**Kick-off memo: tray delivery robot with an advertising screen**

Our customer leases service robots to hotels and restaurants. It wants one that carries meals and small goods to tables and rooms, and earns advertising money on the way. Its own technicians maintain the fleet on site with hand tools. Please design an indoor wheeled robot with three open trays and an upright 21.5 inch screen that faces forward.

**Needs**
- Volume: 200 a year. Unit cost: at most €5,000, with tooling paid back within the first year.
- Payload: 10 kg on each tray. Each tray takes two 220 mm plates side by side; the lower two have 180 mm of free height.
- Passes along a 750 mm aisle and turns round on the spot in it. No taller than 1,400 mm.
- At most 65 kg empty, so that two people can lift it into a van.
- Travels at 1 m/s. Climbs 5 degree ramps all day and short, dry 10 degree ramps; holds still on both, even without power.
- Stops within 0.5 m from top speed, fully loaded, on a dry level floor, also when power fails. Releasing the stop control must not restart it.
- Staff can push it away by hand after a stop, even with a flat battery.
- Runs 12 hours on a charge, moving for 40% of the time.
- Notices feet, steps down, table tops and outstretched arms.
- Staff give orders standing up.
- A 150 N push on a tray's edge or on the robot's top leaves no bend. Spilt drinks stay on the tray.

**Fits**
- The customer's display: 309 x 514 mm, 40 mm deep, 4.2 kg, 12 V, 22 W, VESA 100 with M4 threads.
- The customer's docks: 29.4 V, 10 A, two level contacts 95 and 113 mm above the floor, infrared beacon at 166 mm.

Processes and suppliers are open.

---

**What the floor and the guests ask**

I set a mass budget of 48 kg, but size the drive for 55 kg empty and 85 kg loaded. Loaded, a 5 degree ramp pulls with 85 x 9.81 x sin 5° = 73 N and a 10 degree ramp with 145 N. Rolling adds about 15 N.

**Decisions**

1. **Drive wheels in the middle of a round base.** The base is 544 mm round, cut to 500 mm across two side flats. The axle runs through its centre, so the robot turns within a circle of 600 mm. The front casters set it when they swing outward: 2 x (246 + 52) = 596 mm. With the axle 180 mm further back, the front would sweep a radius of 272 + 180 = 452 mm, a 904 mm circle, and the aisle is 750 mm.

2. **Screen in front of the trays.** Above the top tray, whose rim ends at 884 mm, it would need 180 mm for dishes and 514 mm for itself: 1,578 mm, over the limit. In front, its housing also carries the trays' front edges. A mast 86 mm wide carries them behind. Both sides stay open for serving, with 389 mm between wall and mast and 490 mm between the rims.

3. **Hub motors.** Between the tyre's inner face and the battery there are 82 mm, too little for a motor and gearbox in line beside the wheel's mounting. A bought 6.5 inch hub motor needs no gearing.
   - Torque on 5 degrees: (73 + 15) / 2 x 0.0825 = 3.6 N m a wheel, against 5 N m rated.
   - On 10 degrees: 6.6 N m, against 15 N m peak.
   - Speed: 139 rpm on a 165 mm tyre gives 1.2 m/s; the controller is to cap it at 1 m/s, which isn't in the model yet.

4. **Brakes that need no power.** Each hub has a spring-applied 7 N m brake. Together they hold 2 x 7 / 0.0825 = 170 N, against 145 N on the steep ramp. Loaded, that slows the robot at 2.0 m/s². From the capped 1 m/s it stops in 1² / (2 x 2.0) = 0.25 m, plus 0.03 m while the coils drop out. Stronger brakes would shorten this, but pitch the empty robot forward. Yet a holding brake should carry about 1.5 times its load. At the 65 kg limit the loaded robot pulls with 95 x 9.81 x sin 10° = 162 N, so each brake needs 1.5 x 162 x 0.0825 / 2 = 10 N m, on a stance that does not pitch. Whether the hub has room for it is to be checked with its maker.

5. **Rockers, so that the drive wheels keep their grip.** On a stiff base with four casters, a hollow would leave a drive wheel hanging. Each drive wheel therefore shares a rocker with the rear caster of its side; the front casters are fixed to the base plate. The pivot lies 155 mm behind the axle. A spring presses the rocker's nose down with 1.53 N/mm x 41 mm = 63 N. I estimate 345 N on the two drive wheels when loaded, and a needed grip of about 0.43 on the 10 degree ramp, rolling left out. The rocker swings 6 degrees each way; the foot of that ramp should take 5.3. These estimates are to be tested.

6. **A clamped axle.** The rocker is 6 mm S355. An aluminium carrier draws the axle's flats onto it with four M5 screws at 4 N m, about 4 kN each. Two screws pull 7.3 mm outside the flat's edge and bend the 48 mm wide rocker to 8,000 x 7.3 / 288 = 203 MPa, against a yield of 355 MPa. M6 screws at 10 N m would give over 420 MPa and bend it for good.

7. **Battery low, drawn out at the back.** The docks' 29.4 V fits seven lithium-ion cells in series, 25.9 V nominal. Driving takes 114 W at 1.2 m/s, less under the cap, and waiting 51 W by estimate, so 40% driving averages 76 W. A 40 Ah pack holds 1,036 Wh; 90% of it lasts 12.3 hours. It slides on the base plate inside a steel tunnel, which also carries the electronics shelf.

8. **Eyes at three heights.** A lidar looks out of a slot 173 to 226 mm above the floor, past a V-shaped wall. A depth camera under the nose watches for feet and steps. Another in the brow over the screen looks from 9 degrees up to 65 down, for table tops and arms. A sonar watches the rear.

9. **Controls on a head at standing height.** A 7 inch touchscreen sits about 1.16 m above the floor, with a stop button beside it. A second stop button on the deck is for service. Both cut the supply of the motor relay and the brakes directly, without software. Driving resumes only after confirmation on the touchscreen. A release button frees the brakes while it is held. A small reserve battery feeds it when the main pack is flat.

10. **A mast that takes a shove.** 150 N near the head's top acts 359 mm above the top tray: 54 N m. The closed 86 x 36 mm mast of 1.5 mm sheet has a section modulus of about 3,500 mm³, so it sees 15 MPa; DC01 yields at 140 MPa or more. A 4 mm frame inside the head's cover leads the push into the mast's front.

11. **Sheet steel, not moulded covers.** Moulds for covers this large would cost tens of thousands of euros, spread over 200 robots. Laser cutting, bending and rolling need no such tools, so the cost limit decides for welded sheet. Rockers, door jambs and tray rims each serve both sides when turned over.

**Making**

- Base plate, pivot hats: S235, 4 and 3 mm, laser-cut; the hats are bent and drilled in line.
- Shell, door, screen housing, head: mostly 1.2 mm DC01, laser-cut, bent or rolled, TIG welded, powder coated afterwards. The deck is 2 mm and the mast 1.5 mm.
- Tray floors and rims: S355, 1.5 and 2 mm, seal-welded so that a spill stays in. Silicone liners lie loose for washing.
- Wheel carriers and pivot blocks: 6061 flat bar, sawn; the carriers are milled, the blocks drilled.
- Posts: 6061 bar, turned and tapped. Spring seats: turned acetal.
- Upper camera mount: laser-sintered PA12, since its slanted seat would need a mould.
- Tongues and slots set the wall, tray brackets and head for welding.
- Bought: motors, casters, bushes, springs' wire, batteries, driver, computer, sensors, screens, switches, plugs.

**Cables**

- Motor leads leave through the hollow axles and rise in a slack bow, so the rockers can move.
- Head leads run inside the mast. Display leads have a bow behind a hatch, so the plugs can be drawn out.
- On the boards, plugs of different voltages differ in type or number of pins.

**Assembly and service**

1. Screw the posts to the base plate. Build each rocker with its motor, lower it into its slot, then fit hat, pivot screw, spring and upper stop. Bolt on the casters.
2. Fit the tunnel, lower camera and loaded shelf.
3. Lower the shell over the chassis and screw it from below. Fit the lidar from below.
4. Wire the chassis while it is open from above.
5. Lower the welded upper body; two rings under the deck find their posts. Drive eight deck screws through holes in the lowest tray, then plug the holes.
6. Hang the display, plug it through the hatch, and fit the upper camera.
7. Slide in the battery and fit its rear keeper. Plug in the upper body, the battery and the door, close the door and lay in the liners.

To change the battery, undo the door's four screws and unplug it. Then take off the rear keeper with its two thumb screws, unplug the pack and pull its handle.

**Check against the brief**

| Target | Verdict |
|---|---|
| 10 kg a tray | To be tested on the welded trays |
| Two 220 mm plates; 180 mm free height | Met: 489 mm wide on the liner; 210 mm under the tray brackets |
| Pass along and turn in a 750 mm aisle | Met: 500 mm wide; turns within 600 mm |
| 1,400 mm height | Met: 1,243 mm |
| 65 kg | Met: about 55 kg by adding up the pieces, 7 kg over my own budget |
| 1 m/s | Met: the motors reach 1.2 m/s; the cap at 1 m/s is still to be set |
| Ramps | Torque met; holding not yet met, 170 against 145 N being too thin a margin; grip to be tested |
| Stop in 0.5 m | To be tested: 0.28 m by calculation with the cap, 0.40 m from 1.2 m/s without it |
| No restart on release; pushing by hand when flat | Provided; to be tested |
| 12 hours | To be tested: 12.3 hours by estimate on a new pack, with little left for ageing; a larger pack or a lower draw must make room for it before release |
| Seeing obstacles | To be tested |
| Orders given standing | Met: touchscreen at 1.16 m |
| Upkeep on site with hand tools | Battery met: four door screws and two thumb screws; changing a motor is to be tried |
| 150 N push | Missed: the empty robot tips at 60 N. Mast met at 15 of 140 MPa; head joint and tray edges to be tested |
| Spills | To be tested |
| Display and dock | Met: VESA 100; bars at 95 and 113 mm, sensor at 166 mm |
| €5,000, tooling | Not costed: parts, welding and any tooling must be priced for 200 a year before release; served by sheet without moulds, pieces shared between sides and bought hub motors |

**Weak spots**

- With its brakes on, the empty robot nods at about 40 N on the head and stands only to about 60 N. A full 150 N push would tip it. Even at 65 kg it would need wheels 150 x 1.23 / (65 x 9.81) = 0.29 m from its centre of mass on every side, and front casters that swing inside the aisle reach only (0.375 - 0.052) x cos 37° - 0.025 = 0.23 m. Casters and drive wheels must move outward as far as the aisle allows, and the clash of push, aisle and weight must go to the customer before release.
- The 50 mm casters do not climb a square 10 mm step; thresholds must be bevelled.
- On a wet floor a stop from 1.2 m/s would take an estimated 0.6 m. The controller must therefore be set to cap the speed at 1 m/s, from which the wet stop still takes 0.56 x (1 / 1.2)² + 0.03 = 0.42 m.

**Not yet safe to push or to park**

The model that follows still has the narrow stance and the 7 N m brakes. These two, the missing speed cap, the battery's lack of room for ageing, the open costing and the customer's answer on the push hold up its release.

design.py (build123d, millimetres) builds the pieces and their assembly, and ends with product, the parts list, where each made piece names the folder of its shop programs. Its other words: bodies: what moves as one, the first standing still; joins: how the copies of a body hold; joints: a tree, each at 0 in the pose drawn; stops: copies that meet at the end of a range; followers: pushed along until they touch; rolls: how it runs on the floor; springs: their two ends; cables: drawn only; order: each copy with the way it comes from, and how far; show: about six seconds of the product at work; along: threaded on before the wire is fixed; carries: the load of its use; yearly: how many are made in a year; spec: the ratings, loads, sizes and flows of such a product; drives: what moves each axis; tools: tool points with their payload. Part 1 of 3:

FILE: design.py
"""Tray delivery robot with a 21.5 inch advertising screen.

The chassis stands on two front casters and two sprung rockers, each with a braked drive wheel and a rear caster.
It carries a welded steel shell and, on top of it, a welded upper body: deck, screen housing,
three trays, mast and head. The front is -y.
"""
from math import asin, acos, atan2, ceil, cos, degrees, hypot, radians, sin, sqrt, tan

from build123d import *


# ---- Sheet gauges and shop habits
SKIN = 1.2
SHEET = 1.5
DECK_T = 2
TAB_T = 3
FIT_UP = 0.1  # gap at a seam before welding
WELD_GAP = 0.6  # beside a formed piece, whose width scatters; the weld closes it
SEAM = 0.3  # between the shell's upper edge and the deck, which lies on the posts
LAND = 2  # flat between a rolled arc and a crease
TONGUE_PLAY = 0.3  # of a tongue in its slot
CLEAR = {3: 3.4, 4: 4.5, 5: 5.5, 6: 6.6}
PITCH = {3: 0.5, 4: 0.7, 5: 0.8, 6: 1, 10: 1.5}
CLINCH = {3: (4.2, 6.3, 1.5), 4: (5.4, 7.9, 2), 5: (6.4, 8.7, 2), 6: (8.7, 11, 4)}  # shank, body, height

# ---- Base shell
BASE_R = 272
BASE_W = 250  # centre to side flat
BASE_REAR = 265  # centre to rear flat
SKIRT_Z = 70
LEDGE_Z = 173
BAND_Z = 226
BAND_ANGLE = 66.9  # to each side, where it meets the flats
DECK_Z = 293
DECK_TOP = DECK_Z + DECK_T
SHELL_TOP = DECK_Z - SEAM
SLOT_END = 13  # y at which the lidar slot ends in the side flats
SLOT_NOSE_Y = -190
SLOT_NOSE_W = 47
SLOT_LAP = 5  # ledge and roof reach this far behind the slot wall
LIDAR_GAP_W = 60
LIDAR_GAP_Y = -201
SLIT_W, SLIT_DEPTH = 62, 10
LIGHT_FROM, LIGHT_TO = 16.5, 58  # degrees from the front
LIGHT_Z, LIGHT_H = 257, 17
LIGHT_MID = (LIGHT_FROM + LIGHT_TO) / 2
DIFFUSER_T = 3  # it stands proud of the band
DIFFUSER_LAP = 3  # over each edge of its slot
LIGHT_LAP = degrees(DIFFUSER_LAP / BASE_R)
LED_T, LED_H = 5, 16
REAR_ANGLE = degrees(acos(BASE_REAR / BASE_R))
REAR_HALF = (BASE_R - SKIN) * sin(radians(REAR_ANGLE)) - FIT_UP
TAB_W, TAB_L, TAB_HOLE = 24, 21, 11
TAB_X = BASE_W - SKIN - FIT_UP - TAB_HOLE
TAB_R = sqrt((BASE_R - SKIN - FIT_UP) ** 2 - (TAB_W / 2) ** 2) - TAB_HOLE
TAB_SLOT = 11  # its screw may stand 2.5 off along the wall; across it the thin wall gives
FOOT_TAB_Y, FOOT_TAB_ANGLES = 60, (20, 121)
DECK_TAB_Y = -72
DOOR_ANGLE, DOOR_GAP = 135, 0.8  # the service door begins this many degrees from the front
DOOR_TOP = DECK_Z - 1
DOOR_Z = (SKIRT_Z + DOOR_TOP) / 2
DOOR_SCREW_ANGLE, DOOR_SCREW_PITCH, DOOR_HOLE = 137.7, 140, 7
JAMB_FROM, JAMB_TO, JAMB_H = 131, 140, 170
WING_FROM, WING_TO = DOOR_ANGLE + degrees(DOOR_GAP / BASE_R), 180 - REAR_ANGLE

# ---- Docking parts on the rear flat
BAR_L, BAR_W, BAR_T = 76, 12, 3
BAR_Z, BAR_PITCH = 104, 18
BAR_STUD_X, BAR_STUD_L, BAR_SINK, BAR_PLAY = 24, 20, 1.5, 0.4
BAR_NUT_H, LUG_T, LUG_ARM, LUG_L = 3.2, 0.8, 9, 12
CONTACT_L, CONTACT_W, CONTACT_T, CONTACT_R = 104, 42, 8, 5
CONTACT_SCREW_X = 46
CONTACT_WINDOW = (66, 32)
DOCK_EYE_Z, DOCK_EYE, DOCK_EYE_SCREWS, DOCK_EYE_DEPTH = 166, (70, 34), (82, 42), 16
SOCKET_Z, SOCKET_D = 232, 16  # GX16
APRON_W, APRON_Z, APRON_CORNER = 100, 36, 12  # the rear plate hangs below the skirt to carry the sonar
SONAR_Z, SONAR, SONAR_FACE, SONAR_SCREW_X = 54, (84, 26, 16), (48, 22), 32
SONAR_LEAD_X, SONAR_NOTCH = 37, (12, 16)

# ---- Chassis
PLATE_T = 4
PLATE_TOP = SKIRT_Z + PLATE_T
PLATE_GAP = 1
POST_D, POST_THREAD, POST_CHAMFER = 20, 16, 1
POSTS = [(side * x, y) for x, y in ((64, -144), (236, 100), (75, 238)) for side in (1, -1)]  # the rear pair leads the battery in
PILOTS, PILOT_D, PILOT_PLAY = [POSTS[0], POSTS[-1]], 30, 0.6  # two rings under the deck locate it on these posts
BATTERY, BATTERY_Y, BATTERY_R, BATTERY_GLAND_Z = (120, 280, 95), 20, 12, 76
HANDLE, HANDLE_BAR, HANDLE_Z = (96, 30, 16), 6, 38
PAD, PAD_R, PAD_T, PAD_SQUEEZE, PAD_Z = (52, 16), 2, 6, 2, 14
BATTERY_GAP = PAD_T - PAD_SQUEEZE  # to steel at its sides, ends and top; the pads take up 1 on the pack and 0.5 on the bends
TUNNEL_SPAN, TUNNEL_H, TUNNEL_FOOT = BATTERY[0] + 2 * (BATTERY_GAP + SHEET), BATTERY[2] + BATTERY_GAP + SHEET, 15
TUNNEL_FRONT, TUNNEL_ROOF_END, TUNNEL_REAR, TUNNEL_TAIL = -122, 150, 226, 25
TUNNEL_WINDOW, TUNNEL_WINDOWS_Y, ROOF_WINDOW = (96, 50), (-50, 70), (56, 200)
TUNNEL_SCREWS = [(side * (TUNNEL_SPAN / 2 + 9), y) for side in (1, -1) for y in (-110, 66, 116, 196, 216)]
SIDE_PADS_Y, ROOF_PAD_X = (-60, 96), 45
KEEPER_W, KEEPER_H, KEEPER_FOOT, KEEPER_HOLES = 56, 25, 46, [(16, 37), (-16, 37)]
KEEPER_Y = BATTERY[1] / 2 + BATTERY_GAP + SHEET / 2
PILLAR_D, PILLAR_L = 7.1, 20  # M4 standoffs in the tunnel's roof
PILLARS = [(side * 45, y) for side in (1, -1) for y in (-114, 70)]
SHELF_Z, SHELF_T = PLATE_TOP + TUNNEL_H - SHEET + PILLAR_L, 3
SHELF_TOP = SHELF_Z + SHELF_T
SHELF_W, SHELF_FRONT, SHELF_REAR, SHELF_CORNER = 320, -124, 195, 64
CAMERA, CAMERA_Y, CAMERA_SCREW_X, CAMERA_PLUG_SLOT = (56, 16, 18), -188, 20, (20, 10)

# ---- Drive wheels and rockers
WHEEL_D, WHEEL_W, TRACK = 165, 46, 330  # 6.5 inch hub motor
AXLE_Z = WHEEL_D / 2
AXLE_D, AXLE_FLATS, AXLE_BORE = 16, 13, 8.5
ROCK = 6  # degrees each way; the foot and the crest of a 10 degree ramp take 5.3
REAR_CASTER_R, REAR_CASTER_ANGLE = 242, 150  # degrees from the front
CARRIER_X, CARRIER_W, CARRIER_L, CARRIER_H = 113, 40, 44, 30  # from flat bar
ROCKER_T, ROCKER_W, ROCKER_FRONT, ROCKER_GAP = 6, 48, -24, 3
WAIST_X, WAIST_Y, ROCKER_KNEE = 120, (120, 177), 92  # behind the tyre the rocker steps out under its pivot block
ROCKER_TOP = SKIRT_Z + ROCKER_T  # the axle's lower flat lies on it
ROCKER_OUTER = CARRIER_X + CARRIER_W / 2
ROCKER_INNER = ROCKER_OUTER - ROCKER_W
PIVOT_Y, PIVOT_Z = 155, ROCKER_TOP + 18  # far back, against rearing; high, so that braking presses the drive wheel down
CLAMP_GAP = 0.5
CARRIER_Z = ROCKER_TOP + CLAMP_GAP
AXLE_GROOVE, AXLE_SINK = AXLE_D + 0.1, AXLE_FLATS - CLAMP_GAP
CARRIER_SCREWS, BLOCK_SCREWS, SEAT_THREAD = (24, 24), (24, 28), 16  # a dowel stands midway between each two
CLAMP_SCREW, CLAMP_THREAD = 5, 12  # the carrier's screws draw the rocker over the axle, so they are small and stand close beside it
DOWEL_D, DOWEL_L, DOWEL_HOLE, DOWEL_DEPTH = 4, 14, 4.1, 10
BLOCK_L, BLOCK_W, BLOCK_H, BLOCK_X = 80, 40, 30, 134  # from flat bar
PIN_D, PIN_L, PIN_PLAY, PIN_THREAD, PIN_THREAD_L = 12, 90, 0.04, 10, 16  # shoulder screw ISO 7379
BUSH_D, BUSH_PRESS, BUSH_L, BUSH_FLANGE_D, BUSH_FLANGE_T = 16, 0.04, 20, 22, 3
HAT_W, HAT_H, HAT_FOOT, HAT_T = 44, 39, 20, 3
HAT_SPAN = PIN_L + HAT_T
HAT_STUDS, HAT_THREAD_HOLE = (HAT_SPAN + 24, 28), PIN_THREAD + 0.2
STOP_Y, STOP_POST_D, STOP_POST_CHAMFER, STOP_D, STOP_T = -46, 12, 0.5, 32, 3
NOSE_Y, FORK_GAP, FORK_Y = -50, 18, -44  # the carrier's nose straddles the spring seat
NOSE_SWING = (PIVOT_Y - NOSE_Y) * sin(radians(ROCK))
NOSE_TOP = CARRIER_Z + CARRIER_H
CARRIER_STEP = round(PIVOT_Z + (PLATE_TOP + STOP_T + NOSE_SWING - PIVOT_Z) / cos(radians(ROCK)) - CARRIER_Z, 1)
SPRING_D, SPRING_WIRE, SPRING_COILS, SPRING_FREE, SPRING_L = 24, 2, 10, 96, 55  # 1.5 N/mm: 63 N as fitted, 95 N at the upper stop
SEAT_FLANGE, SEAT_STEM_D, SEAT_GUIDE_D, SEAT_PLAY, SEAT_CHAMFER = 4, 16, 19, 0.3, 0.4
SEAT_DROP = 5  # the seat follows the nose down this far; then its stem lands, and the spring no longer lifts the body's front
SEAT_RISE = ceil(2 * NOSE_SWING) / 2
UPPER_STOP_Z = NOSE_TOP + SEAT_FLANGE + SPRING_L
SEAT_STEM, SEAT_TOP = NOSE_TOP - SEAT_DROP - PLATE_TOP - STOP_T, UPPER_STOP_Z - SEAT_RISE - NOSE_TOP
STOP_POSTS = [(CARRIER_X, STOP_Y), (-CARRIER_X, STOP_Y)]
SLOT_X = ROCKER_INNER - ROCKER_GAP
# openings in the base plate, each from x to x and y to y: rocker, tyre, brake drum, pivot block, motor leads
ROCKER_SLOT = [(SLOT_X, 178, -30, 112), (135, 195, -92, 92), (190, 219, -52, 52), (90, 178, 100, BASE_R), (68, SLOT_X + 1, -12, 12)]
LEAD_X = 74  # where the motor leads rise
TUNNEL_NOTCHES, TUNNEL_NOTCH_H = [(0, 28), (PIVOT_Y, HAT_W + 6)], 5  # y and length: through the tunnel's feet, for the leads and the pivot hats
# inside the hub motor, along its axle, outward from the middle of the tyre
AXLE_SHOULDER = ROCKER_OUTER - TRACK / 2
AXLE_END = AXLE_SHOULDER - CARRIER_W - 4
BEARING_BORE, BEARING_D, BEARING_W, BEARING_Z = 17, 35, 10, (-26, 37)  # 6003-2RS
DRUM_D, BRAKE_D, BRAKE_Z, BRAKE_GAP, LINING_BORE, LINING_T = 92, 76, 17, 0.2, 48, 3
CUP_D, CUP_BORE, CUP_WALL, BOSS_D = 130, 114, 4, 44
STATOR_D, STACK, STACK_Z, SLOTS, POLES = 101, 22, -9, 27, 30
TOOTH_W, YOKE_D, AXLE_SEAT_D = 4, 64, 22
COVER_PCD, COVER_SCREWS = 122, 6

# ---- Casters
CASTER_R, CASTER_ANGLE = 246, 37  # the front pair
CASTER_D, CASTER_W, CASTER_GAP, TRAIL = 50, 17, 3, 25
CASTER_PLATE, CASTER_HOLES, CASTER_T = (66, 42), (52, 26), 2.5
FORK_W, FORK_TOP, RACE_D, CASTER_PIN = 45, 57, 38, 6

# ---- Lidar
LIDAR_Y, LIDAR_Z = -237, 146
LIDAR_BASE, LIDAR_D, LIDAR_H, LIDAR_SCREWS = (56, 58, 22), 42, 50, (40, 26)
LIDAR_BRACKET_W, LIDAR_BRACKET_SPAN, LIDAR_FOOT = 42, 90, 21
LIDAR_FEET, LIDAR_NOTCH_Y = (114, 24), -198
LIDAR_RISE = LIDAR_Z - SKIRT_Z + SHEET

# ---- Upper body
BODY_R = 270
TRAY_W = 247  # centre to side flat
TRAY_Z = (357, 595, 870)
RIM_H, RIM_T = 14, 2
BODY_TOP = TRAY_Z[2] + RIM_H
PANEL_ANGLE = 50
WINDOW_W, WINDOW_H, WINDOW_Z, WINDOW_R = 314, 518, 585, 10
SILL_Y = -205  # back edge
WALL_Y = -162
WALL_W = (BODY_R - RIM_T) * sin(radians(PANEL_ANGLE)) - FIT_UP
WALL_RETURN_Y = -sqrt((BODY_R - SKIN) ** 2 - WALL_W ** 2)
WALL_VENT_Z, WALL_VENTS = 800, (5, 4)
WALL_TONGUE_X, TONGUE_W, TONGUE_L = 100, 30, DECK_T
HATCH_Z, HATCH, HATCH_COVER, HATCH_SCREW_X = 414, (260, 60), (300, 74), 141  # to the display's plugs
GUSSET, GUSSET_TIP, GUSSET_TONGUE, GUSSET_WALL_X, GUSSET_MAST_X = (40, 24), 5, 12, 130, 30  # tray brackets
LINER_T, LINER_GAP = 2, 0.6
ACCESS_D, ACCESS_HEAD = 11, (13.5, 0.5)  # plugged holes in the lowest tray, through which the deck screws and their driver go
MAST_W, MAST_Y, MAST_DEPTH, MAST_R = 86, 227, 36, 26
NOTCH_FLARE, FILLER_Y = 15, 243  # degrees by which each tray's notch opens behind the mast; where its filler begins
MAST_ROOT = 0.5  # degrees by which the seam under the head opens toward the back
MAST_CABLE_Y = MAST_Y + MAST_DEPTH / 2
MAST_TONGUE_X, MAST_TONGUE_W = 26, 14  # into the head
STOP_AT, STOP_THREAD = (108, 220), 22
SWITCH_AT, SWITCH_THREAD = (-108, 220), 19
ANTENNA_AT, ANTENNA_THREAD = (-90, 100), 12
GROMMET_HOLE, CABLE_PITCH = 22, 10
PHASE_D, ENCODER_D, SCREEN_LEAD_D, USB_D = 4.5, 3.5, 5, 3.5  # cables that the grommets grip
DISPLAY_CABLE_AT, BROW_CABLE_AT = (100, -188), (-100, -188)

# ---- Depth camera in the brow over the screen
BROW_Z = WINDOW_Z + WINDOW_H / 2
LENS_Y, LENS_DROP, LENS_TILT = -252, 3, 28  # it sees from 9 degrees up, under the window's edge, to 65 down
MOUNT_T, MOUNT_PLAY, MOUNT_FLANGE, MOUNT_Y, MOUNT_SCREW_X = 3, 0.5, (90, 20), 9, 39
BROW_WINDOW, BROW_WINDOW_Y = (65, 27), 6

# ---- Display
DISPLAY, DISPLAY_Y, DISPLAY_T = (309, 514), -220, 14
ACTIVE_AREA = (268, 476)
LCD, LCD_GAP, BEZEL_T, LCD_BED, LCD_DEPTH = (292, 496), 1.5, 0.8, 1, 10
DISPLAY_BOX, DISPLAY_DEPTH = (240, 330), 40
VESA = 100  # VESA MIS-D 100, M4
HANGER_W, HANGER_SPAN, HANGER_FOOT, HANGER_SCREWS = 30, 200, 26, 228
HANGER_H = WALL_Y - SKIN - DISPLAY_Y - DISPLAY_DEPTH

# ---- Head
HEAD_W, HEAD_H, HEAD_DEPTH, HEAD_R = 248, 170, 45, 30
HEAD_Y, HEAD_Z, HEAD_TILT = 193, 1148, 20  # middle of the cover
HEAD_SCREWS = (232, 103)
FRAME_T, FRAME_BAR, FRAME_SIDE, FRAME_LUG = 4, 18, 9, 14
HEAD_STOP_AT, RELEASE_AT = (-103, 42), (103, 42)  # beside the touchscreen, 1.2 m above the floor
HEAD_SEAM_X = 70  # underneath
HEAD_CABLE_DEPTH = 27
VENT_L, VENT_W, VENT_PITCH, VENT_ROW = 34, 4, 44, 13
VENT_ROWS = (1, 2, 3, 2, 3, 2, 1)
TOUCH_GLASS, TOUCH_T, TOUCH_EAR, TOUCH_STUDS = (165, 100), 10, 1, (208, 32)  # 7 inch
BRIDGE_W, BRIDGE_SPAN, BRIDGE_FOOT, BRIDGE_H = 50, 184, 21, 16
SPEAKER, SPEAKER_X, SPEAKER_SCREWS = (90, 45, 18), -12, 102
MIC, MIC_X, MIC_SCREWS = (18, 44, 6), 66, 34

# ---- Electronics on the shelf
DRIVER, DRIVER_AT, DRIVER_SCREWS = (150, 97, 31), (0, -56), (140, 70)
COMPUTER, COMPUTER_AT, COMPUTER_SCREWS = (130, 100, 40), (-90, 140), (120, 80)
RESERVE, RESERVE_AT, RESERVE_SCREWS = (54, 62, 32), (126, 28), 74
UNIT_FLANGE, PORT = 3, 10  # thickness of the mounting flanges; how far plugs stand out
MOTOR_CABLE_X, MOTOR_CABLE_Y = 96, -22
BOARD_T, STANDOFF = 1.6, 12
BOARD_Z = SHELF_Z + STANDOFF
POWER_BOARD, POWER_AT, POWER_SCREWS = (160, 110), (62, 135), (150, 100)
CONTROL_BOARD, CONTROL_AT, CONTROL_SCREWS = (120, 56), (22, 28), (112, 48)
UPRIGHT_PLUGS = {"Driver plug": (16, 8.2, 24), "Computer plug": (12, 8.5, 17), "Brake plug": (15, 5.8, 10), "Link plug": (40, 5.8, 10),
                 "Light plug": (7.5, 5.8, 10), "Serial plug": (10, 5.8, 10), "CAN plug": (12.5, 5.8, 10), "Reserve plug": (6, 4.5, 8)}
FLAT_PLUGS = {"Battery plug": (15.6, 8.4, 27), "Bar plug": (13.4, 5.2, 20), "Socket plug": (8, 8.5, 21), "Door plug": (17.5, 6, 16),
              "Deck plug": (10.2, 7.5, 22), "Head plug": (13.2, 7.5, 22), "Display plug": (7.2, 7.5, 22)}
PLUGS, FLAT_PLUG_HEEL = {**UPRIGHT_PLUGS, **FLAT_PLUGS}, 5
PLUG_PINS = {"Driver plug": (2, 7.2, 0, 4.5), "Computer plug": (3, 3.96, 0, 1.7), "Battery plug": (2, 7.2, -3, 2.7), "Bar plug": (2, 5, -5, 1.9), "Socket plug": (2, 3.96, 0, 1.7),
             **dict.fromkeys(("Deck plug", "Head plug", "Display plug"), (1, 0, 3.66, 3))}  # count, pitch, y and hole of the thick pins or the peg
MAIN_FUSE_AT, MAIN_FUSE_PEG = (-50, 29.5), 2.4
POWER_PLUGS = {
    "battery": ("Battery plug", -62, 47), "driver": ("Driver plug", -56, -36), "bars": ("Bar plug", -42, 48), "socket": ("Socket plug", -27, 42),
    "deck": ("Deck plug", 46, 47), "computer": ("Computer plug", 62, -47), "head": ("Head plug", 28, 47), "door": ("Door plug", -10, 46),
    "display": ("Display plug", 63, 47), "link": ("Link plug", 14, -48), "brakes": ("Brake plug", 44, -48), "reserve": ("Reserve plug", 72, 35)}
CONTROL_PLUGS = {
    "link": ("Link plug", 24, 21), "computer": ("Serial plug", -40, 21),
    "right light": ("Light plug", -26, -21), "can": ("CAN plug", 4, -21), "left light": ("Light plug", 28, -21)}
DRIVER_PORTS = {"left phases": (50, 30), "left encoder": (50, 12), "right phases": (-50, 30), "right encoder": (-50, 12), "supply": (16, 30), "can": (-16, 12)}
COMPUTER_PORTS = {"lidar": (-44, -1), "camera": (-24, -1), "serial": (22, -1), "supply": (42, -1),
                  "display": (-40, 1), "antenna": (0, 1), "brow": (21, 1), "head": (42, 1)}  # x, and front or rear face

ON_FLOOR = (Align.CENTER, Align.CENTER, Align.MIN)
HANGING = (Align.CENTER, Align.CENTER, Align.MAX)
FLIP = Rot(180, 0, 0)


def polar(radius, angle):
    """The point at an angle from the front, counted toward +x."""
    return radius * sin(radians(angle)), -radius * cos(radians(angle))


def corners(size, centre=(0, 0)):
    return [(centre[0] + i * size[0] / 2, centre[1] + j * size[1] / 2) for j in (-1, 1) for i in (-1, 1)]


# ---- Where things stand
REAR = Plane((0, BASE_REAR, 0), x_dir=(-1, 0, 0), z_dir=(0, 1, 0)).location  # outside of the rear flat, y up
HEAD = Pos(0, HEAD_Y, HEAD_Z) * Rot(90 + HEAD_TILT, 0, 0)  # outside of the cover
HEAD_BACK = HEAD * Pos(0, 0, SKIN - HEAD_DEPTH)  # inside of the head's face
BRIDGE_TOP = HEAD_BACK * Pos(0, 0, TOUCH_EAR + BRIDGE_H)
SCREEN = Pos(0, DISPLAY_Y, WINDOW_Z) * Rot(90, 0, 0)
HANGERS = [Plane((x, WALL_Y - SKIN, WINDOW_Z), x_dir=(0, 0, 1), z_dir=(0, -1, 0)).location for x in (VESA / 2, -VESA / 2)]
WHEELS = [Plane((side * TRACK / 2, 0, AXLE_Z), x_dir=(0, 0, 1), z_dir=(side, 0, 0)).location for side in (1, -1)]
PIVOTS = [Pos(side * BLOCK_X, PIVOT_Y, PIVOT_Z) * Rot(0, 0, 90 - side * 90) for side in (1, -1)]  # x outward
HATS = [pivot * Pos(0, 0, PLATE_TOP - PIVOT_Z) for pivot in PIVOTS]
HAT_BOLTS = [at for side in (1, -1) for at in corners(HAT_STUDS, (side * BLOCK_X, PIVOT_Y))]
AXLE_BOLTS = [at for side in (1, -1) for at in corners(CARRIER_SCREWS, (side * CARRIER_X, 0))]
BLOCK_BOLTS = [at for side in (1, -1) for at in corners(BLOCK_SCREWS, (side * WAIST_X, PIVOT_Y))]
DOWELS = {name: [(side * x, y + k * pattern[1] / 2) for side in (1, -1) for k in (-1, 1)]
          for name, x, y, pattern in (("carrier", CARRIER_X, 0, CARRIER_SCREWS), ("block", WAIST_X, PIVOT_Y, BLOCK_SCREWS))}
CASTER_PLACES = [(radius, side * angle) for radius, angle in ((CASTER_R, CASTER_ANGLE), (REAR_CASTER_R, REAR_CASTER_ANGLE)) for side in (1, -1)]
CASTERS = [polar(radius, angle) for radius, angle in CASTER_PLACES]
CASTER_PLATES = [Pos(*polar(radius, angle)) * Rot(0, 0, angle) for radius, angle in CASTER_PLACES]
CASTER_BOLTS = [plate * Pos(*hole) for plate in CASTER_PLATES for hole in corners(CASTER_HOLES)]
FOOT_TABS = [*(Pos(side * TAB_X, y) * Rot(0, 0, side * 90) for side in (1, -1) for y in (-FOOT_TAB_Y, FOOT_TAB_Y)),
             *(Pos(*polar(TAB_R, side * angle)) * Rot(0, 0, side * angle) for angle in FOOT_TAB_ANGLES for side in (1, -1))]
DECK_TABS = [Pos(side * TAB_X, DECK_TAB_Y) * Rot(0, 0, side * 90) for side in (1, -1)]
DECK_SCREWS = [*POSTS, *((tab.position.X, tab.position.Y) for tab in DECK_TABS)]
KEEPERS = [Pos(0, BATTERY_Y + end * KEEPER_Y) * Rot(0, 0, 90 - end * 90) for end in (-1, 1)]  # front, rear
KEEPER_SCREWS = [(x, BATTERY_Y + end * (KEEPER_Y + y)) for end in (-1, 1) for x, y in KEEPER_HOLES]
TUNNEL_PADS = [*(Plane((side * (TUNNEL_SPAN / 2 - SHEET), y, PAD_Z), x_dir=(0, 1, 0), z_dir=(-side, 0, 0)).location for side in (1, -1) for y in SIDE_PADS_Y),
               *(Plane((side * ROOF_PAD_X, BATTERY_Y, TUNNEL_H - SHEET), x_dir=(0, 1, 0), z_dir=(0, 0, -1)).location for side in (1, -1))]
BROW = Pos(0, LENS_Y, BROW_Z)  # underside of the brow plate, over the lens
CAMERA_SEAT = Pos(0, 0, -LENS_DROP) * Rot(LENS_TILT, 0, 0) * Pos(0, CAMERA[1] / 2, CAMERA[2] / 2)  # in its mount
MOUNT_SCREWS = [(MOUNT_SCREW_X, MOUNT_Y), (-MOUNT_SCREW_X, MOUNT_Y)]
CAMERA_SCREWS = [(CAMERA_SCREW_X, CAMERA_Y), (-CAMERA_SCREW_X, CAMERA_Y)]
WALL_GUSSETS = [Pos(side * GUSSET_WALL_X, WALL_Y, z) for z in TRAY_Z[:2] for side in (1, -1)]
MAST_GUSSETS = [Pos(side * GUSSET_MAST_X, MAST_Y, z) * Rot(0, 0, 180) for z in TRAY_Z[:2] for side in (1, -1)]
HATCH_FACE = Plane((0, WALL_Y, HATCH_Z), x_dir=(-1, 0, 0), z_dir=(0, 1, 0)).location  # outside of the rear wall, y up
BOARD_SCREWS = corners(POWER_SCREWS, POWER_AT) + corners(CONTROL_SCREWS, CONTROL_AT)
UNIT_SCREWS = corners(DRIVER_SCREWS, DRIVER_AT) + corners(COMPUTER_SCREWS, COMPUTER_AT) + [(RESERVE_AT[0], RESERVE_AT[1] + end * RESERVE_SCREWS / 2) for end in (-1, 1)]
BRIDGE_SCREWS = [(SPEAKER_X - SPEAKER_SCREWS / 2, 0), (SPEAKER_X + SPEAKER_SCREWS / 2, 0), (MIC_X, -MIC_SCREWS / 2), (MIC_X, MIC_SCREWS / 2)]
BAR_STUDS = corners((2 * BAR_STUD_X, BAR_PITCH))
HEAD_UNDERSIDE = (HEAD * Pos(0, -HEAD_H / 2, 0)).position


def door_screws(radius, angle):
    """The two screws of one door edge, on a wall of this radius, with z outward."""
    return [Rot(0, 0, angle) * Pos(0, -radius, z) * Rot(90, 0, 0) for z in (-DOOR_SCREW_PITCH / 2, DOOR_SCREW_PITCH / 2)]


def both_door_edges(angle):
    """The right-hand piece is the left-hand one upside down."""
    return [Pos(0, 0, DOOR_Z) * Rot(0, turn, 0) * Rot(0, 0, angle) for turn in (0, 180)]


def mast_height(y):
    """From the deck to the head's sloping underside."""
    return HEAD_UNDERSIDE.Z + (y - HEAD_UNDERSIDE.Y) * tan(radians(HEAD_TILT)) - DECK_TOP


# ---- Sketches that several pieces share
def wall_outline(radius, half_width, thickness, inset):
    """A rolled circle with two side flats. Each crease is a brake bend, one land away from the arc."""
    arm, crease = radius - 2 * thickness, 2 * thickness - inset
    angle = degrees(asin((half_width - 2 * thickness) / hypot(arm, LAND)) - atan2(LAND, arm))
    with BuildSketch() as sketch:
        with BuildLine():
            arc = CenterArc((0, 0), radius - inset, -90 - angle, 2 * angle)
            land = PolarLine(arc @ 1, LAND, angle)
            bend = JernArc(land @ 1, land % 1, crease, 90 - angle)
            Line(bend @ 1, ((bend @ 1).X, -(bend @ 1).Y))
            mirror([land, bend], Plane.XZ)
            mirror(about=Plane.YZ, objects=[edge for edge in edges() if edge.center().X > 1])
            mirror(arc, Plane.XZ)
        make_face()
    return sketch.sketch


def plate_outline(radius, half_width, inset):
    """A disc with two side flats."""
    with BuildSketch() as sketch:
        Circle(radius - inset)
        Rectangle(2 * (half_width - inset), 3 * radius, mode=Mode.INTERSECT)
        fillet(vertices(), 3)
    return sketch.sketch


def sector(start, end, reach=2 * BASE_R):
    """The wedge between two angles from the front."""
    with BuildSketch() as sketch:
        Polygon((0, 0), *[polar(reach, start + (end - start) * n / 4) for n in range(5)], align=None)
    return sketch.sketch


def bent_section(points, thickness, radius=None):
    """Section of a strip that follows points along its middle, with bends of one inside radius."""
    with BuildSketch() as sketch:
        with BuildLine():
            FilletPolyline(*points, radius=(radius or thickness) + thickness / 2)
        trace(line_width=thickness)
    return sketch.sketch


def hat_section(span, height, foot, thickness=SHEET):
    """A top hat on the x axis; span and height are outside sizes."""
    leg, tip, low, high = (span - thickness) / 2, span / 2 + foot, thickness / 2, height - thickness / 2
    return bent_section([(-tip, low), (-leg, low), (-leg, high), (leg, high), (leg, low), (tip, low)], thickness)


def tongue_slot(width, thickness):
    with BuildSketch() as sketch:
        Rectangle(width + TONGUE_PLAY, thickness + TONGUE_PLAY)
    return sketch.sketch


def vents():
    with BuildSketch() as sketch:
        with GridLocations(VENT_PITCH, VENT_ROW, *WALL_VENTS):
            SlotOverall(VENT_L, VENT_W)
    return sketch.sketch


def mast_outline(gap):
    with BuildSketch() as sketch:
        with Locations((0, MAST_CABLE_Y)):
            Rectangle(MAST_W + 2 * gap, MAST_DEPTH + 2 * gap)
        fillet(vertices().group_by(Axis.Y)[-1], MAST_R + gap)
    return sketch.sketch


def mast_notch(gap):
    """Open to the back, with a flared mouth."""
    half, knee = MAST_W / 2 + gap, MAST_Y + MAST_DEPTH - MAST_R
    with BuildSketch() as sketch:
        Polygon((0, MAST_Y - FIT_UP), (half, MAST_Y - FIT_UP), (half, knee), (half + MAST_DEPTH * tan(radians(NOTCH_FLARE)), knee + MAST_DEPTH), (0, knee + MAST_DEPTH), align=None)
        mirror(about=Plane.YZ)
    return sketch.sketch


def slot_outline():
    """The floor of the lidar slot, inside the shell."""
    lap = SKIN + SLOT_LAP
    nose, knee, far = SLOT_NOSE_Y + lap, SLOT_NOSE_W - lap * tan(radians(22.5)), BASE_R
    with BuildSketch() as sketch:
        add(plate_outline(BASE_R, BASE_W, SKIN + FIT_UP))
        Polygon((-knee, nose), (knee, nose), (knee + far, nose + far), (far, 2 * far), (-far, 2 * far), (-knee - far, nose + far), align=None, mode=Mode.SUBTRACT)
    return sketch.sketch


# ---- Chassis
def rear_caster_corners(gap):
    return [(CASTER_PLATES[2] * Pos(*at)).position for at in corners([size + 2 * gap for size in CASTER_PLATE])]


def rocker_slots():
    _, inner_rear, _, inner_front = rear_caster_corners(ROCKER_GAP)
    with BuildSketch() as sketch:
        for left, right, front, rear in ROCKER_SLOT:
            with Locations((left, front)):
                Rectangle(right - left, rear - front, align=Align.MIN)
        Polygon((WAIST_X - ROCKER_W / 2 - ROCKER_GAP, WAIST_Y[1]), inner_rear, inner_front, align=None)  # for the rocker's tail
        fillet(vertices(), 3)
        mirror(about=Plane.YZ)
    return sketch.sketch


def make_base_plate():
    rear = BASE_REAR - SKIN - PLATE_GAP
    with BuildPart() as part:
        with BuildSketch():
            add(plate_outline(BASE_R, BASE_W, SKIN + PLATE_GAP))
            with Locations((0, rear)):
                Rectangle(BASE_R, 20, align=(Align.CENTER, Align.MIN), mode=Mode.SUBTRACT)
            add(rocker_slots(), mode=Mode.SUBTRACT)
            fillet([vertex for vertex in vertices() if vertex.Y > PIVOT_Y and hypot(vertex.X, vertex.Y) > rear], 3)
            with Locations((SONAR_LEAD_X, rear)):
                RectangleRounded(SONAR_NOTCH[0], 2 * SONAR_NOTCH[1], 4, mode=Mode.SUBTRACT)
            with Locations((0, LIDAR_NOTCH_Y)):  # the lidar comes out downward on its bracket
                RectangleRounded(LIDAR_BRACKET_SPAN + 4, BASE_R, 4, align=(Align.CENTER, Align.MAX), mode=Mode.SUBTRACT)
            with Locations(*POSTS, *STOP_POSTS):
                Circle(CLEAR[6] / 2, mode=Mode.SUBTRACT)
            with Locations(*FOOT_TABS):
                SlotOverall(TAB_SLOT, CLEAR[6], mode=Mode.SUBTRACT)
            with Locations(*CASTER_BOLTS[:8], *HAT_BOLTS):
                Circle(5 / 2, mode=Mode.SUBTRACT)  # M5 flush studs
            with Locations(*CAMERA_SCREWS):
                Circle(CLEAR[4] / 2, mode=Mode.SUBTRACT)
            with Locations((0, CAMERA_Y)):
                SlotOverall(*CAMERA_PLUG_SLOT, mode=Mode.SUBTRACT)
            with Locations(*TUNNEL_SCREWS, *KEEPER_SCREWS, *corners(LIDAR_FEET, (0, LIDAR_Y))):
                Circle(4 / 2, mode=Mode.SUBTRACT)  # M4
        extrude(amount=PLATE_T)
    return part.part


def pillar(diameter, length, lead_in):
    """A round bar, tapped M6 at both ends."""
    with BuildPart() as part:
        Cylinder(diameter / 2, length, align=ON_FLOOR)
        chamfer(edges().filter_by(GeomType.CIRCLE), lead_in)
        with BuildSketch(Plane.XZ):
            drilled = POST_THREAD + 4
            Polygon((0, 0), (3.5, 0), (3, 0.5), (3, POST_THREAD), (2.5, POST_THREAD), (2.5, drilled), (0, drilled + 1.5), align=None)
            mirror(about=Plane.XZ.offset(-length / 2))
        revolve(axis=Axis.Z, mode=Mode.SUBTRACT)
    return part.part


def make_post():
    return pillar(POST_D, DECK_Z - PLATE_TOP, POST_CHAMFER)


def make_stop_post():
    return pillar(STOP_POST_D, UPPER_STOP_Z + STOP_T - PLATE_TOP, STOP_POST_CHAMFER)


def make_shelf():
    with BuildPart() as part:
        with BuildSketch():
            with Locations((0, SHELF_FRONT)):
                Rectangle(SHELF_W, SHELF_REAR - SHELF_FRONT, align=(Align.CENTER, Align.MIN))
            chamfer(vertices().group_by(Axis.Y)[0], SHELF_CORNER)
            fillet(vertices(), 8)
            with Locations(*PILLARS):
                Circle(CLEAR[4] / 2, mode=Mode.SUBTRACT)
            with Locations(*BOARD_SCREWS):
                Circle(CLINCH[3][0] / 2, mode=Mode.SUBTRACT)
            with Locations(*UNIT_SCREWS):
                Circle(CLINCH[4][0] / 2, mode=Mode.SUBTRACT)
            with GridLocations(2 * MOTOR_CABLE_X, 0, 2, 1), Locations((0, MOTOR_CABLE_Y)):
                Circle(GROMMET_HOLE / 2, mode=Mode.SUBTRACT)
        extrude(amount=SHELF_T)
    return part.part


def make_rocker():
    """Carries the drive wheel ahead of its pivot and a caster behind it. Turned over, it serves the other side."""
    outer_rear, inner_rear, _, inner_front = rear_caster_corners(0)
    outer, inner = WAIST_X + ROCKER_W / 2, WAIST_X - ROCKER_W / 2
    with BuildPart() as part:
        with BuildSketch():
            Polygon((ROCKER_INNER, ROCKER_FRONT), (ROCKER_OUTER, ROCKER_FRONT), (ROCKER_OUTER, ROCKER_KNEE), *((outer, y) for y in WAIST_Y),
                    outer_rear, inner_rear, inner_front, *((inner, y) for y in reversed(WAIST_Y)), (ROCKER_INNER, ROCKER_KNEE), align=None)
            fillet(vertices(), 6)
            with Locations(*AXLE_BOLTS[:4]):
                Circle(CLEAR[CLAMP_SCREW] / 2, mode=Mode.SUBTRACT)
            with Locations(*BLOCK_BOLTS[:4]):
                Circle(CLEAR[6] / 2, mode=Mode.SUBTRACT)
            with Locations(*DOWELS["carrier"][:2], *DOWELS["block"][:2]):
                Circle(DOWEL_D / 2, mode=Mode.SUBTRACT)
            with Locations(*CASTER_BOLTS[8:12]):
                Circle(5 / 2, mode=Mode.SUBTRACT)  # M5 flush studs
        extrude(amount=ROCKER_T)
    return part.part


def rocker_seat(screws, d, depth):
    """What the drills take out of a block that is fixed to the rocker: four threads and two dowel holes, down from z = 0."""
    with BuildPart() as part:
        with GridLocations(*screws, 2, 2):
            Cone(d / 2, d / 2 + 0.3, 0.3, align=HANGING)
            Cylinder(d / 2, depth, align=HANGING)
            Cylinder((d - PITCH[d]) / 2, depth + 4, align=HANGING)
        with GridLocations(0, screws[1], 1, 2):
            Cone(DOWEL_HOLE / 2, DOWEL_HOLE / 2 + 0.3, 0.3, align=HANGING)
            Cylinder(DOWEL_HOLE / 2, DOWEL_DEPTH, align=HANGING)
            with Locations((0, 0, -DOWEL_DEPTH)):
                Cone(0, DOWEL_HOLE / 2, DOWEL_HOLE / 2 / tan(radians(70)), align=HANGING)  # point of the drill
    return part.part


def make_wheel_carrier():
    """Clamps the axle's flats to the rocker; its forked nose takes the spring and ends the rocker's travel."""
    with BuildPart() as part:
        Box(CARRIER_W, CARRIER_L, CARRIER_H, align=ON_FLOOR)
        with BuildSketch(Plane.XY.offset(CARRIER_STEP)):
            Rectangle(CARRIER_W, -NOSE_Y, align=(Align.CENTER, Align.MAX))
            SlotCenterPoint((0, NOSE_Y), (0, FORK_Y), FORK_GAP, mode=Mode.SUBTRACT)
        extrude(amount=CARRIER_H - CARRIER_STEP)
        Box(CARRIER_W, AXLE_GROOVE, AXLE_SINK, align=ON_FLOOR, mode=Mode.SUBTRACT)
        chamfer(edges().filter_by(Axis.X).group_by(Axis.Z)[0].sort_by(Axis.Y)[1:3], 0.5)
        with Locations(FLIP):
            add(rocker_seat(CARRIER_SCREWS, CLAMP_SCREW, CLAMP_THREAD), mode=Mode.SUBTRACT)
    return part.part


def make_pivot_block():
    """Its origin lies on the pivot."""
    foot = ROCKER_TOP - PIVOT_Z
    with BuildPart() as part:
        with Locations((0, 0, foot)):
            Box(BLOCK_L, BLOCK_W, BLOCK_H, align=ON_FLOOR)
        with Locations(*[Pos(end * BLOCK_L / 2, 0, 0) * Rot(0, end * 90, 0) for end in (1, -1)]):
            CounterSinkHole(BUSH_D / 2, BUSH_D / 2 + 0.5, counter_sink_angle=90)
        with Locations(Pos(WAIST_X - BLOCK_X, 0, foot) * FLIP):
            add(rocker_seat(BLOCK_SCREWS, 6, SEAT_THREAD), mode=Mode.SUBTRACT)
    return part.part


def make_pivot_hat():
    """Stands on the base plate across the rocker's slot, and holds the pivot screw at both ends."""
    with BuildPart() as part:
        with BuildSketch(Plane.XZ):
            add(hat_section(HAT_SPAN, HAT_H, HAT_FOOT, HAT_T))
        extrude(amount=HAT_W / 2, both=True)
        with GridLocations(*HAT_STUDS, 2, 2):
            Hole(CLEAR[5] / 2)
        for way, hole in ((1, PIN_D), (-1, HAT_THREAD_HOLE)):
            with BuildSketch(Plane.YZ), Locations((0, PIVOT_Z - PLATE_TOP)):
                Circle(hole / 2)
            extrude(amount=way * HAT_SPAN, mode=Mode.SUBTRACT)
    return part.part


def ring(outer, inner, height, start=0):
    with BuildPart() as part:
        with BuildSketch(Plane.XY.offset(start)):
            Circle(outer / 2)
            Circle(inner / 2, mode=Mode.SUBTRACT)
        extrude(amount=height)
    return part.part


def make_stop_washer():
    return ring(STOP_D, STOP_POST_D + 0.2, STOP_T)


def make_stop_plate():
    return ring(STOP_D, CLEAR[6], TAB_T)


def make_spring_seat():
    """Slides on the stop post, and presses the spring on the carrier's nose. Its stem and its guide meet the stop washers."""
    bore, stem, flange, guide = (STOP_POST_D + SEAT_PLAY) / 2, SEAT_STEM_D / 2, STOP_D / 2, SEAT_GUIDE_D / 2
    with BuildPart() as part:
        with BuildSketch(Plane.XZ):
            Polygon((bore, -SEAT_STEM), (stem, -SEAT_STEM), (stem, 0), (flange, 0), (flange, SEAT_FLANGE), (guide, SEAT_FLANGE), (guide, SEAT_TOP), (bore, SEAT_TOP), align=None)
            chamfer([*vertices().group_by(Axis.Y)[0], *vertices().group_by(Axis.Y)[-1]], SEAT_CHAMFER)
        revolve(axis=Axis.Z)
    return part.part


def make_rocker_spring():
    return ring(SPRING_D, SPRING_D - 2 * SPRING_WIRE, SPRING_L)


def make_battery_tunnel():
    """Guides the battery, which slides on the base plate; carries the shelf; stiffens the plate between the rockers."""
    with BuildPart() as part:
        with BuildSketch(Plane.XZ.offset(-TUNNEL_FRONT)):
            add(hat_section(TUNNEL_SPAN, TUNNEL_H, TUNNEL_FOOT))
        extrude(amount=TUNNEL_REAR - TUNNEL_FRONT, dir=(0, 1, 0))
        with BuildSketch(Plane.YZ):  # open at the back for a hand
            Polygon((TUNNEL_ROOF_END, TUNNEL_H), (TUNNEL_ROOF_END, TUNNEL_H - 10), (TUNNEL_REAR, TUNNEL_TAIL), (TUNNEL_REAR, TUNNEL_H), align=None)
            with Locations(*[(y, TUNNEL_H / 2) for y in TUNNEL_WINDOWS_Y]):
                RectangleRounded(*TUNNEL_WINDOW, 12)
        extrude(amount=TUNNEL_SPAN, both=True, mode=Mode.SUBTRACT)
        with BuildSketch():
            with Locations((0, (TUNNEL_FRONT + TUNNEL_ROOF_END) / 2)):
                RectangleRounded(*ROOF_WINDOW, 12)
        extrude(amount=TUNNEL_H, mode=Mode.SUBTRACT)
        for y, length in TUNNEL_NOTCHES:
            with Locations((0, y)):
                Box(2 * TUNNEL_SPAN, length, TUNNEL_NOTCH_H, align=ON_FLOOR, mode=Mode.SUBTRACT)
        with Locations(*TUNNEL_SCREWS):
            Hole(CLEAR[4] / 2)
        with Locations(*PILLARS):
            Hole(PILLAR_D / 2)
    return part.part


def make_battery_keeper():
    """One at each end of the battery. With the rear one off, the pack is drawn out between its pads by its handle."""
    with BuildPart() as part:
        with BuildSketch(Plane.YZ):
            add(bent_section([(0, KEEPER_H), (0, SHEET / 2), (KEEPER_FOOT, SHEET / 2)], SHEET))
        extrude(amount=KEEPER_W / 2, both=True)
        with Locations(*KEEPER_HOLES):
            Hole(CLEAR[4] / 2)
    return part.part


def make_battery_pad():
    with BuildPart() as part:
        with BuildSketch():
            RectangleRounded(*PAD, PAD_R)
        extrude(amount=PAD_T)
    return part.part


def make_lidar_bracket():
    with BuildPart() as part:
        with BuildSketch(Plane.XZ):
            add(hat_section(LIDAR_BRACKET_SPAN, LIDAR_RISE, LIDAR_FOOT))
        extrude(amount=LIDAR_BRACKET_W / 2, both=True)
        with GridLocations(*LIDAR_FEET, 2, 2):
            Hole(CLEAR[4] / 2)
        with GridLocations(*LIDAR_SCREWS, 2, 2):
            Hole(CLEAR[3] / 2)
    return part.part


# ---- Shell
def make_shell():
    """Skirt and sides in one wrap, open at the door and above the skirt's front."""
    with BuildPart() as part:
        with BuildSketch(Plane.XY.offset(SKIRT_Z)):
            add(wall_outline(BASE_R, BASE_W, SKIN, 0))
            add(wall_outline(BASE_R, BASE_W, SKIN, SKIN), mode=Mode.SUBTRACT)
            add(sector(DOOR_ANGLE, 360 - DOOR_ANGLE), mode=Mode.SUBTRACT)
        extrude(amount=SHELL_TOP - SKIRT_Z)
        with Locations((0, SLOT_END, LEDGE_Z)):
            Box(3 * BASE_R, 2 * BASE_R, BAND_Z - LEDGE_Z, align=(Align.CENTER, Align.MAX, Align.MIN), mode=Mode.SUBTRACT)
        with Locations((0, polar(BASE_R - SKIN, BAND_ANGLE)[1] + FIT_UP, LEDGE_Z)):
            Box(3 * BASE_R, BASE_R, DECK_Z, align=(Align.CENTER, Align.MAX, Align.MIN), mode=Mode.SUBTRACT)
    return part.part


def make_band():
    """The front above the lidar slot, from crease to crease."""
    with BuildPart() as part:
        with Locations((0, 0, (BAND_Z + SHELL_TOP) / 2)):
            add(arc_strip(BASE_R, SKIN, 2 * BAND_ANGLE, SHELL_TOP - BAND_Z))
        with BuildSketch(Plane.XY.offset(LIGHT_Z)):
            add(sector(LIGHT_FROM + LIGHT_LAP, LIGHT_TO - LIGHT_LAP))
            add(sector(LIGHT_LAP - LIGHT_TO, -LIGHT_FROM - LIGHT_LAP))
        extrude(amount=LIGHT_H / 2 - DIFFUSER_LAP, both=True, mode=Mode.SUBTRACT)
    return part.part


def make_door_wing():
    """One to each side of the rear plate makes the service door."""
    with BuildPart() as part:
        add(arc_strip(BASE_R, SKIN, WING_TO - WING_FROM, DOOR_TOP - SKIRT_Z))
        with Locations(*door_screws(BASE_R, DOOR_SCREW_ANGLE - (WING_FROM + WING_TO) / 2)):
            Hole(DOOR_HOLE / 2)
    return part.part


def make_door_jamb():
    """Laps inside an edge of the shell; the door lies on it."""
    with BuildPart() as part:
        add(arc_strip(BASE_R - SKIN, SHEET, JAMB_TO - JAMB_FROM, JAMB_H))
        with Locations(*door_screws(BASE_R, DOOR_SCREW_ANGLE - (JAMB_FROM + JAMB_TO) / 2)):
            Hole(CLINCH[5][0] / 2)
    return part.part

def make_rear_plate():
    with BuildPart() as part:
        with BuildSketch():
            with Locations((0, SKIRT_Z)):
                Rectangle(2 * REAR_HALF, DOOR_TOP - SKIRT_Z, align=(Align.CENTER, Align.MIN))
                Rectangle(APRON_W, SKIRT_Z - APRON_Z, align=(Align.CENTER, Align.MAX))
            chamfer(vertices().group_by(Axis.Y)[0], APRON_CORNER)
            with Locations((0, SONAR_Z)):
                SlotOverall(SONAR_FACE[0] + 0.6, SONAR_FACE[1] + 0.6, mode=Mode.SUBTRACT)
                with GridLocations(2 * SONAR_SCREW_X, 0, 2, 1):
                    Circle(CLEAR[3] / 2, mode=Mode.SUBTRACT)
            with Locations((0, BAR_Z)):
                RectangleRounded(*CONTACT_WINDOW, 4, mode=Mode.SUBTRACT)
                with GridLocations(2 * CONTACT_SCREW_X, 0, 2, 1):
                    Circle(CLINCH[4][0] / 2, mode=Mode.SUBTRACT)
            with Locations((0, DOCK_EYE_Z)):
                RectangleRounded(DOCK_EYE[0] + 0.6, DOCK_EYE[1] + 0.6, 1.3, mode=Mode.SUBTRACT)
                with GridLocations(*DOCK_EYE_SCREWS, 2, 2):
                    Circle(CLEAR[3] / 2, mode=Mode.SUBTRACT)
            with Locations((0, SOCKET_Z)):
                Circle(SOCKET_D / 2 + 0.1, mode=Mode.SUBTRACT)
        extrude(amount=SKIN)
    return part.part


def make_ledge():
    with BuildPart() as part:
        with BuildSketch():
            add(slot_outline())
            with Locations((0, LIDAR_GAP_Y)):
                Rectangle(LIDAR_GAP_W, BASE_R, align=(Align.CENTER, Align.MAX), mode=Mode.SUBTRACT)
        extrude(amount=SKIN)
    return part.part


def make_slot_roof():
    with BuildPart() as part:
        extrude(slot_outline(), SKIN)
    return part.part


def make_slot_wall():
    knee, nose = SLOT_NOSE_W - SKIN / 2 * tan(radians(22.5)), SLOT_NOSE_Y + SKIN / 2
    tip = BASE_W - SKIN - FIT_UP - SKIN / 2 * cos(radians(45))
    with BuildPart() as part:
        extrude(bent_section([(-tip, nose + tip - knee), (-knee, nose), (knee, nose), (tip, nose + tip - knee)], SKIN), BAND_Z - LEDGE_Z, dir=(0, 0, 1))
    return part.part


def make_shell_tab():
    """A lug for a screw. The edge that is welded lies toward -y."""
    with BuildPart() as part:
        with BuildSketch():
            with Locations((0, -TAB_HOLE)):
                Rectangle(TAB_W, TAB_L, align=(Align.CENTER, Align.MIN))
            fillet(vertices().group_by(Axis.Y)[-1], 4)
            Circle(CLINCH[6][0] / 2, mode=Mode.SUBTRACT)
        extrude(amount=TAB_T)
    return part.part


def arc_strip(radius, thickness, angle, height):
    """A curved strip about the front direction, centred on z = 0."""
    with BuildPart() as part:
        with BuildSketch():
            Circle(radius)
            Circle(radius - thickness, mode=Mode.SUBTRACT)
            add(sector(-angle / 2, angle / 2), mode=Mode.INTERSECT)
        extrude(amount=height / 2, both=True)
    return part.part


def make_diffuser():
    return arc_strip(BASE_R + DIFFUSER_T, DIFFUSER_T, LIGHT_TO - LIGHT_FROM, LIGHT_H)


def make_contact_carrier():
    with BuildPart() as part:
        with BuildSketch():
            RectangleRounded(CONTACT_L, CONTACT_W, CONTACT_R)
        extrude(amount=CONTACT_T)
        with BuildSketch(Plane.XY.offset(CONTACT_T)):
            with GridLocations(0, BAR_PITCH, 1, 2):
                SlotOverall(BAR_L + BAR_PLAY, BAR_W + BAR_PLAY)
        extrude(amount=-BAR_SINK, mode=Mode.SUBTRACT)
        with Locations(*BAR_STUDS, (CONTACT_SCREW_X, 0), (-CONTACT_SCREW_X, 0)):
            Hole(CLEAR[4] / 2)
    return part.part


def make_charging_bar():
    with BuildPart() as part:
        with BuildSketch():
            SlotOverall(BAR_L, BAR_W)
            with GridLocations(2 * BAR_STUD_X, 0, 2, 1):
                Circle(4 / 2, mode=Mode.SUBTRACT)  # M4 flush studs
        extrude(amount=BAR_T)
    return part.part


# ---- Upper body
def make_deck():
    with BuildPart() as part:
        with BuildSketch():
            add(plate_outline(BASE_R, BASE_W, 0))
            with Locations((0, BASE_REAR)):
                Rectangle(BASE_R, 20, align=(Align.CENTER, Align.MIN), mode=Mode.SUBTRACT)
            with Locations((0, -BASE_R)):
                Rectangle(SLIT_W, 2 * SLIT_DEPTH, mode=Mode.SUBTRACT)
            with Locations(*POSTS):
                Circle(CLEAR[6] / 2, mode=Mode.SUBTRACT)
            with Locations(*DECK_TABS):
                SlotOverall(TAB_SLOT, CLEAR[6], mode=Mode.SUBTRACT)
            with Locations((0, WALL_Y - SKIN / 2)), GridLocations(2 * WALL_TONGUE_X, 0, 2, 1):
                add(tongue_slot(TONGUE_W, SKIN), mode=Mode.SUBTRACT)
            with Locations(DISPLAY_CABLE_AT, BROW_CABLE_AT, (0, MAST_CABLE_Y)):
                Circle(GROMMET_HOLE / 2, mode=Mode.SUBTRACT)
            for at, thread in ((STOP_AT, STOP_THREAD), (SWITCH_AT, SWITCH_THREAD), (ANTENNA_AT, ANTENNA_THREAD)):
                with Locations(at):
                    Circle((thread + 0.3) / 2, mode=Mode.SUBTRACT)  # IEC 60947-5-1 panel hole for the stop button
        extrude(amount=DECK_T)
    return part.part


def make_pilot_ring():
    return ring(PILOT_D, POST_D + PILOT_PLAY, TAB_T)


def make_front_panel():
    window = degrees(asin(WINDOW_W / 2 / BODY_R))
    with BuildPart() as part:
        with Locations((0, 0, (DECK_TOP + BODY_TOP) / 2)):
            add(arc_strip(BODY_R, SKIN, 2 * PANEL_ANGLE, BODY_TOP - DECK_TOP))
        with BuildSketch(Plane.XY.offset(WINDOW_Z)):
            add(sector(-window, window))
        extrude(amount=WINDOW_H / 2, both=True, mode=Mode.SUBTRACT)
        fillet([edge for edge in edges() if edge.length < 2 * SKIN and abs(edge.center().X) < WINDOW_W / 2], WINDOW_R)
    return part.part


def make_sill():
    """Closes the room between the curved panel and the flat display, below the window."""
    with BuildPart() as part:
        with BuildSketch():
            Circle(BODY_R - SKIN - FIT_UP)
            with Locations((0, SILL_Y)):
                Rectangle(WINDOW_W + 20, BODY_R, align=(Align.CENTER, Align.MAX), mode=Mode.INTERSECT)
        extrude(amount=SKIN)
    return part.part


def make_brow_plate():
    """The sill above the window; the upper depth camera looks out under it."""
    with BuildPart() as part:
        add(make_sill())
        with BuildSketch(), Locations((0, LENS_Y)):
            with Locations((0, BROW_WINDOW_Y)):
                RectangleRounded(*BROW_WINDOW, 2)
            with Locations(*MOUNT_SCREWS):
                Circle(CLINCH[3][0] / 2)
        extrude(amount=SKIN, mode=Mode.SUBTRACT)
    return part.part


def make_camera_mount():
    """A hood that holds the camera aslant in the brow plate, black before the screen's black border."""
    width, depth, height = CAMERA[0] + 2 * MOUNT_PLAY, CAMERA[1], CAMERA[2]
    with BuildPart() as part:
        with Locations(CAMERA_SEAT * Pos(0, 0, MOUNT_T)):
            Box(width + 2 * MOUNT_T, depth, height + MOUNT_T, align=HANGING)
        split(bisect_by=Plane.XY.offset(-MOUNT_T))
        with BuildSketch():
            with Locations((0, MOUNT_Y)):
                RectangleRounded(*MOUNT_FLANGE, 3)
            with Locations(*MOUNT_SCREWS):
                Circle(CLEAR[3] / 2, mode=Mode.SUBTRACT)
        extrude(amount=-MOUNT_T)
        with Locations(CAMERA_SEAT):
            Box(width, 3 * depth, 2 * height, align=HANGING, mode=Mode.SUBTRACT)
        with BuildSketch(Plane(CAMERA_SEAT)):
            SlotOverall(*CAMERA_PLUG_SLOT)
            with GridLocations(2 * CAMERA_SCREW_X, 0, 2, 1):
                Circle(CLEAR[4] / 2)
        extrude(amount=MOUNT_T, mode=Mode.SUBTRACT)
    return part.part


def make_rear_wall():
    x, y = WALL_W - SKIN / 2, WALL_Y - SKIN / 2
    with BuildPart() as part:
        with BuildSketch(Plane.XY.offset(DECK_TOP)):
            add(bent_section([(-x, WALL_RETURN_Y), (-x, y), (x, y), (x, WALL_RETURN_Y)], SKIN))
        extrude(amount=TRAY_Z[2] - DECK_TOP, dir=(0, 0, 1))
        with Locations((0, y, DECK_TOP)), GridLocations(2 * WALL_TONGUE_X, 0, 2, 1):
            Box(TONGUE_W, SKIN, TONGUE_L, align=HANGING)
        with BuildSketch(Plane.XZ.offset(-y)):
            with Locations((0, WINDOW_Z)), GridLocations(VESA, HANGER_SCREWS, 2, 2):
                Circle(CLEAR[4] / 2)
            with Locations((0, WALL_VENT_Z)):
                add(vents())
            with Locations((0, HATCH_Z)):
                RectangleRounded(*HATCH, 10)
                with GridLocations(2 * HATCH_SCREW_X, 0, 2, 1):
                    Circle(CLINCH[4][0] / 2)
            with Locations(*[(at.position.X, at.position.Z - GUSSET[1] / 2) for at in WALL_GUSSETS]):
                add(tongue_slot(SHEET, GUSSET_TONGUE))
        extrude(amount=SKIN, both=True, mode=Mode.SUBTRACT)
    return part.part


def make_hatch():
    """Covers the hand hole behind the display's plugs, and lets in its cooling air."""
    with BuildPart() as part:
        with BuildSketch():
            RectangleRounded(*HATCH_COVER, 8)
            add(vents(), mode=Mode.SUBTRACT)
            with GridLocations(2 * HATCH_SCREW_X, 0, 2, 1):
                Circle(CLEAR[4] / 2, mode=Mode.SUBTRACT)
        extrude(amount=SKIN)
    return part.part


def make_display_bracket():
    with BuildPart() as part:
        with BuildSketch(Plane.XZ):
            add(hat_section(HANGER_SPAN, HANGER_H, HANGER_FOOT))
        extrude(amount=HANGER_W / 2, both=True)
        with GridLocations(VESA, 0, 2, 1):
            Hole(CLEAR[4] / 2)
        with GridLocations(HANGER_SCREWS, 0, 2, 1):
            Hole(CLINCH[4][0] / 2)
    return part.part


def tray_plate(top):
    """Open toward the wall and toward the mast, so that it is laid against the one and sets the other. Seal-welded all round, it holds a spilt drink."""
    with BuildPart() as part:
        with BuildSketch():
            if top:  # reaches the front panel, which is thinner than the rim
                Circle(BODY_R - SKIN - FIT_UP)
                add(sector(1 - PANEL_ANGLE, PANEL_ANGLE - 1), mode=Mode.INTERSECT)
            add(plate_outline(BODY_R, TRAY_W, RIM_T + FIT_UP))
            if not top:  # reaches round both corners of the rear wall
                with Locations((0, WALL_RETURN_Y + 4)):
                    Rectangle(3 * BODY_R, BODY_R, align=(Align.CENTER, Align.MAX), mode=Mode.SUBTRACT)
                with Locations((0, WALL_Y + FIT_UP)):
                    RectangleRounded(2 * (WALL_W + WELD_GAP), BODY_R, 2 * SKIN + FIT_UP, align=(Align.CENTER, Align.MAX), mode=Mode.SUBTRACT)
            add(mast_notch(WELD_GAP), mode=Mode.SUBTRACT)
        extrude(amount=SHEET)
    return part.part


def make_tray_floor():
    """The lowest, with a hole over each deck screw."""
    with BuildPart() as part:
        add(tray_plate(top=False))
        with Locations(*DECK_SCREWS):
            Hole(ACCESS_D / 2)
    return part.part


def make_middle_floor():
    return tray_plate(top=False)


def make_top_floor():
    return tray_plate(top=True)


def make_notch_filler():
    """Closes a tray's notch. It is pushed in last, until it meets the mast's back."""
    with BuildPart() as part:
        with BuildSketch():
            add(mast_notch(WELD_GAP - FIT_UP))
            Circle(BODY_R - RIM_T - FIT_UP, mode=Mode.INTERSECT)
            with Locations((0, FIT_UP - WELD_GAP)):
                add(mast_outline(WELD_GAP), mode=Mode.SUBTRACT)
            with Locations((0, FILLER_Y)):
                Rectangle(BODY_R, BODY_R, align=(Align.CENTER, Align.MAX), mode=Mode.SUBTRACT)
        extrude(amount=SHEET)
    return part.part
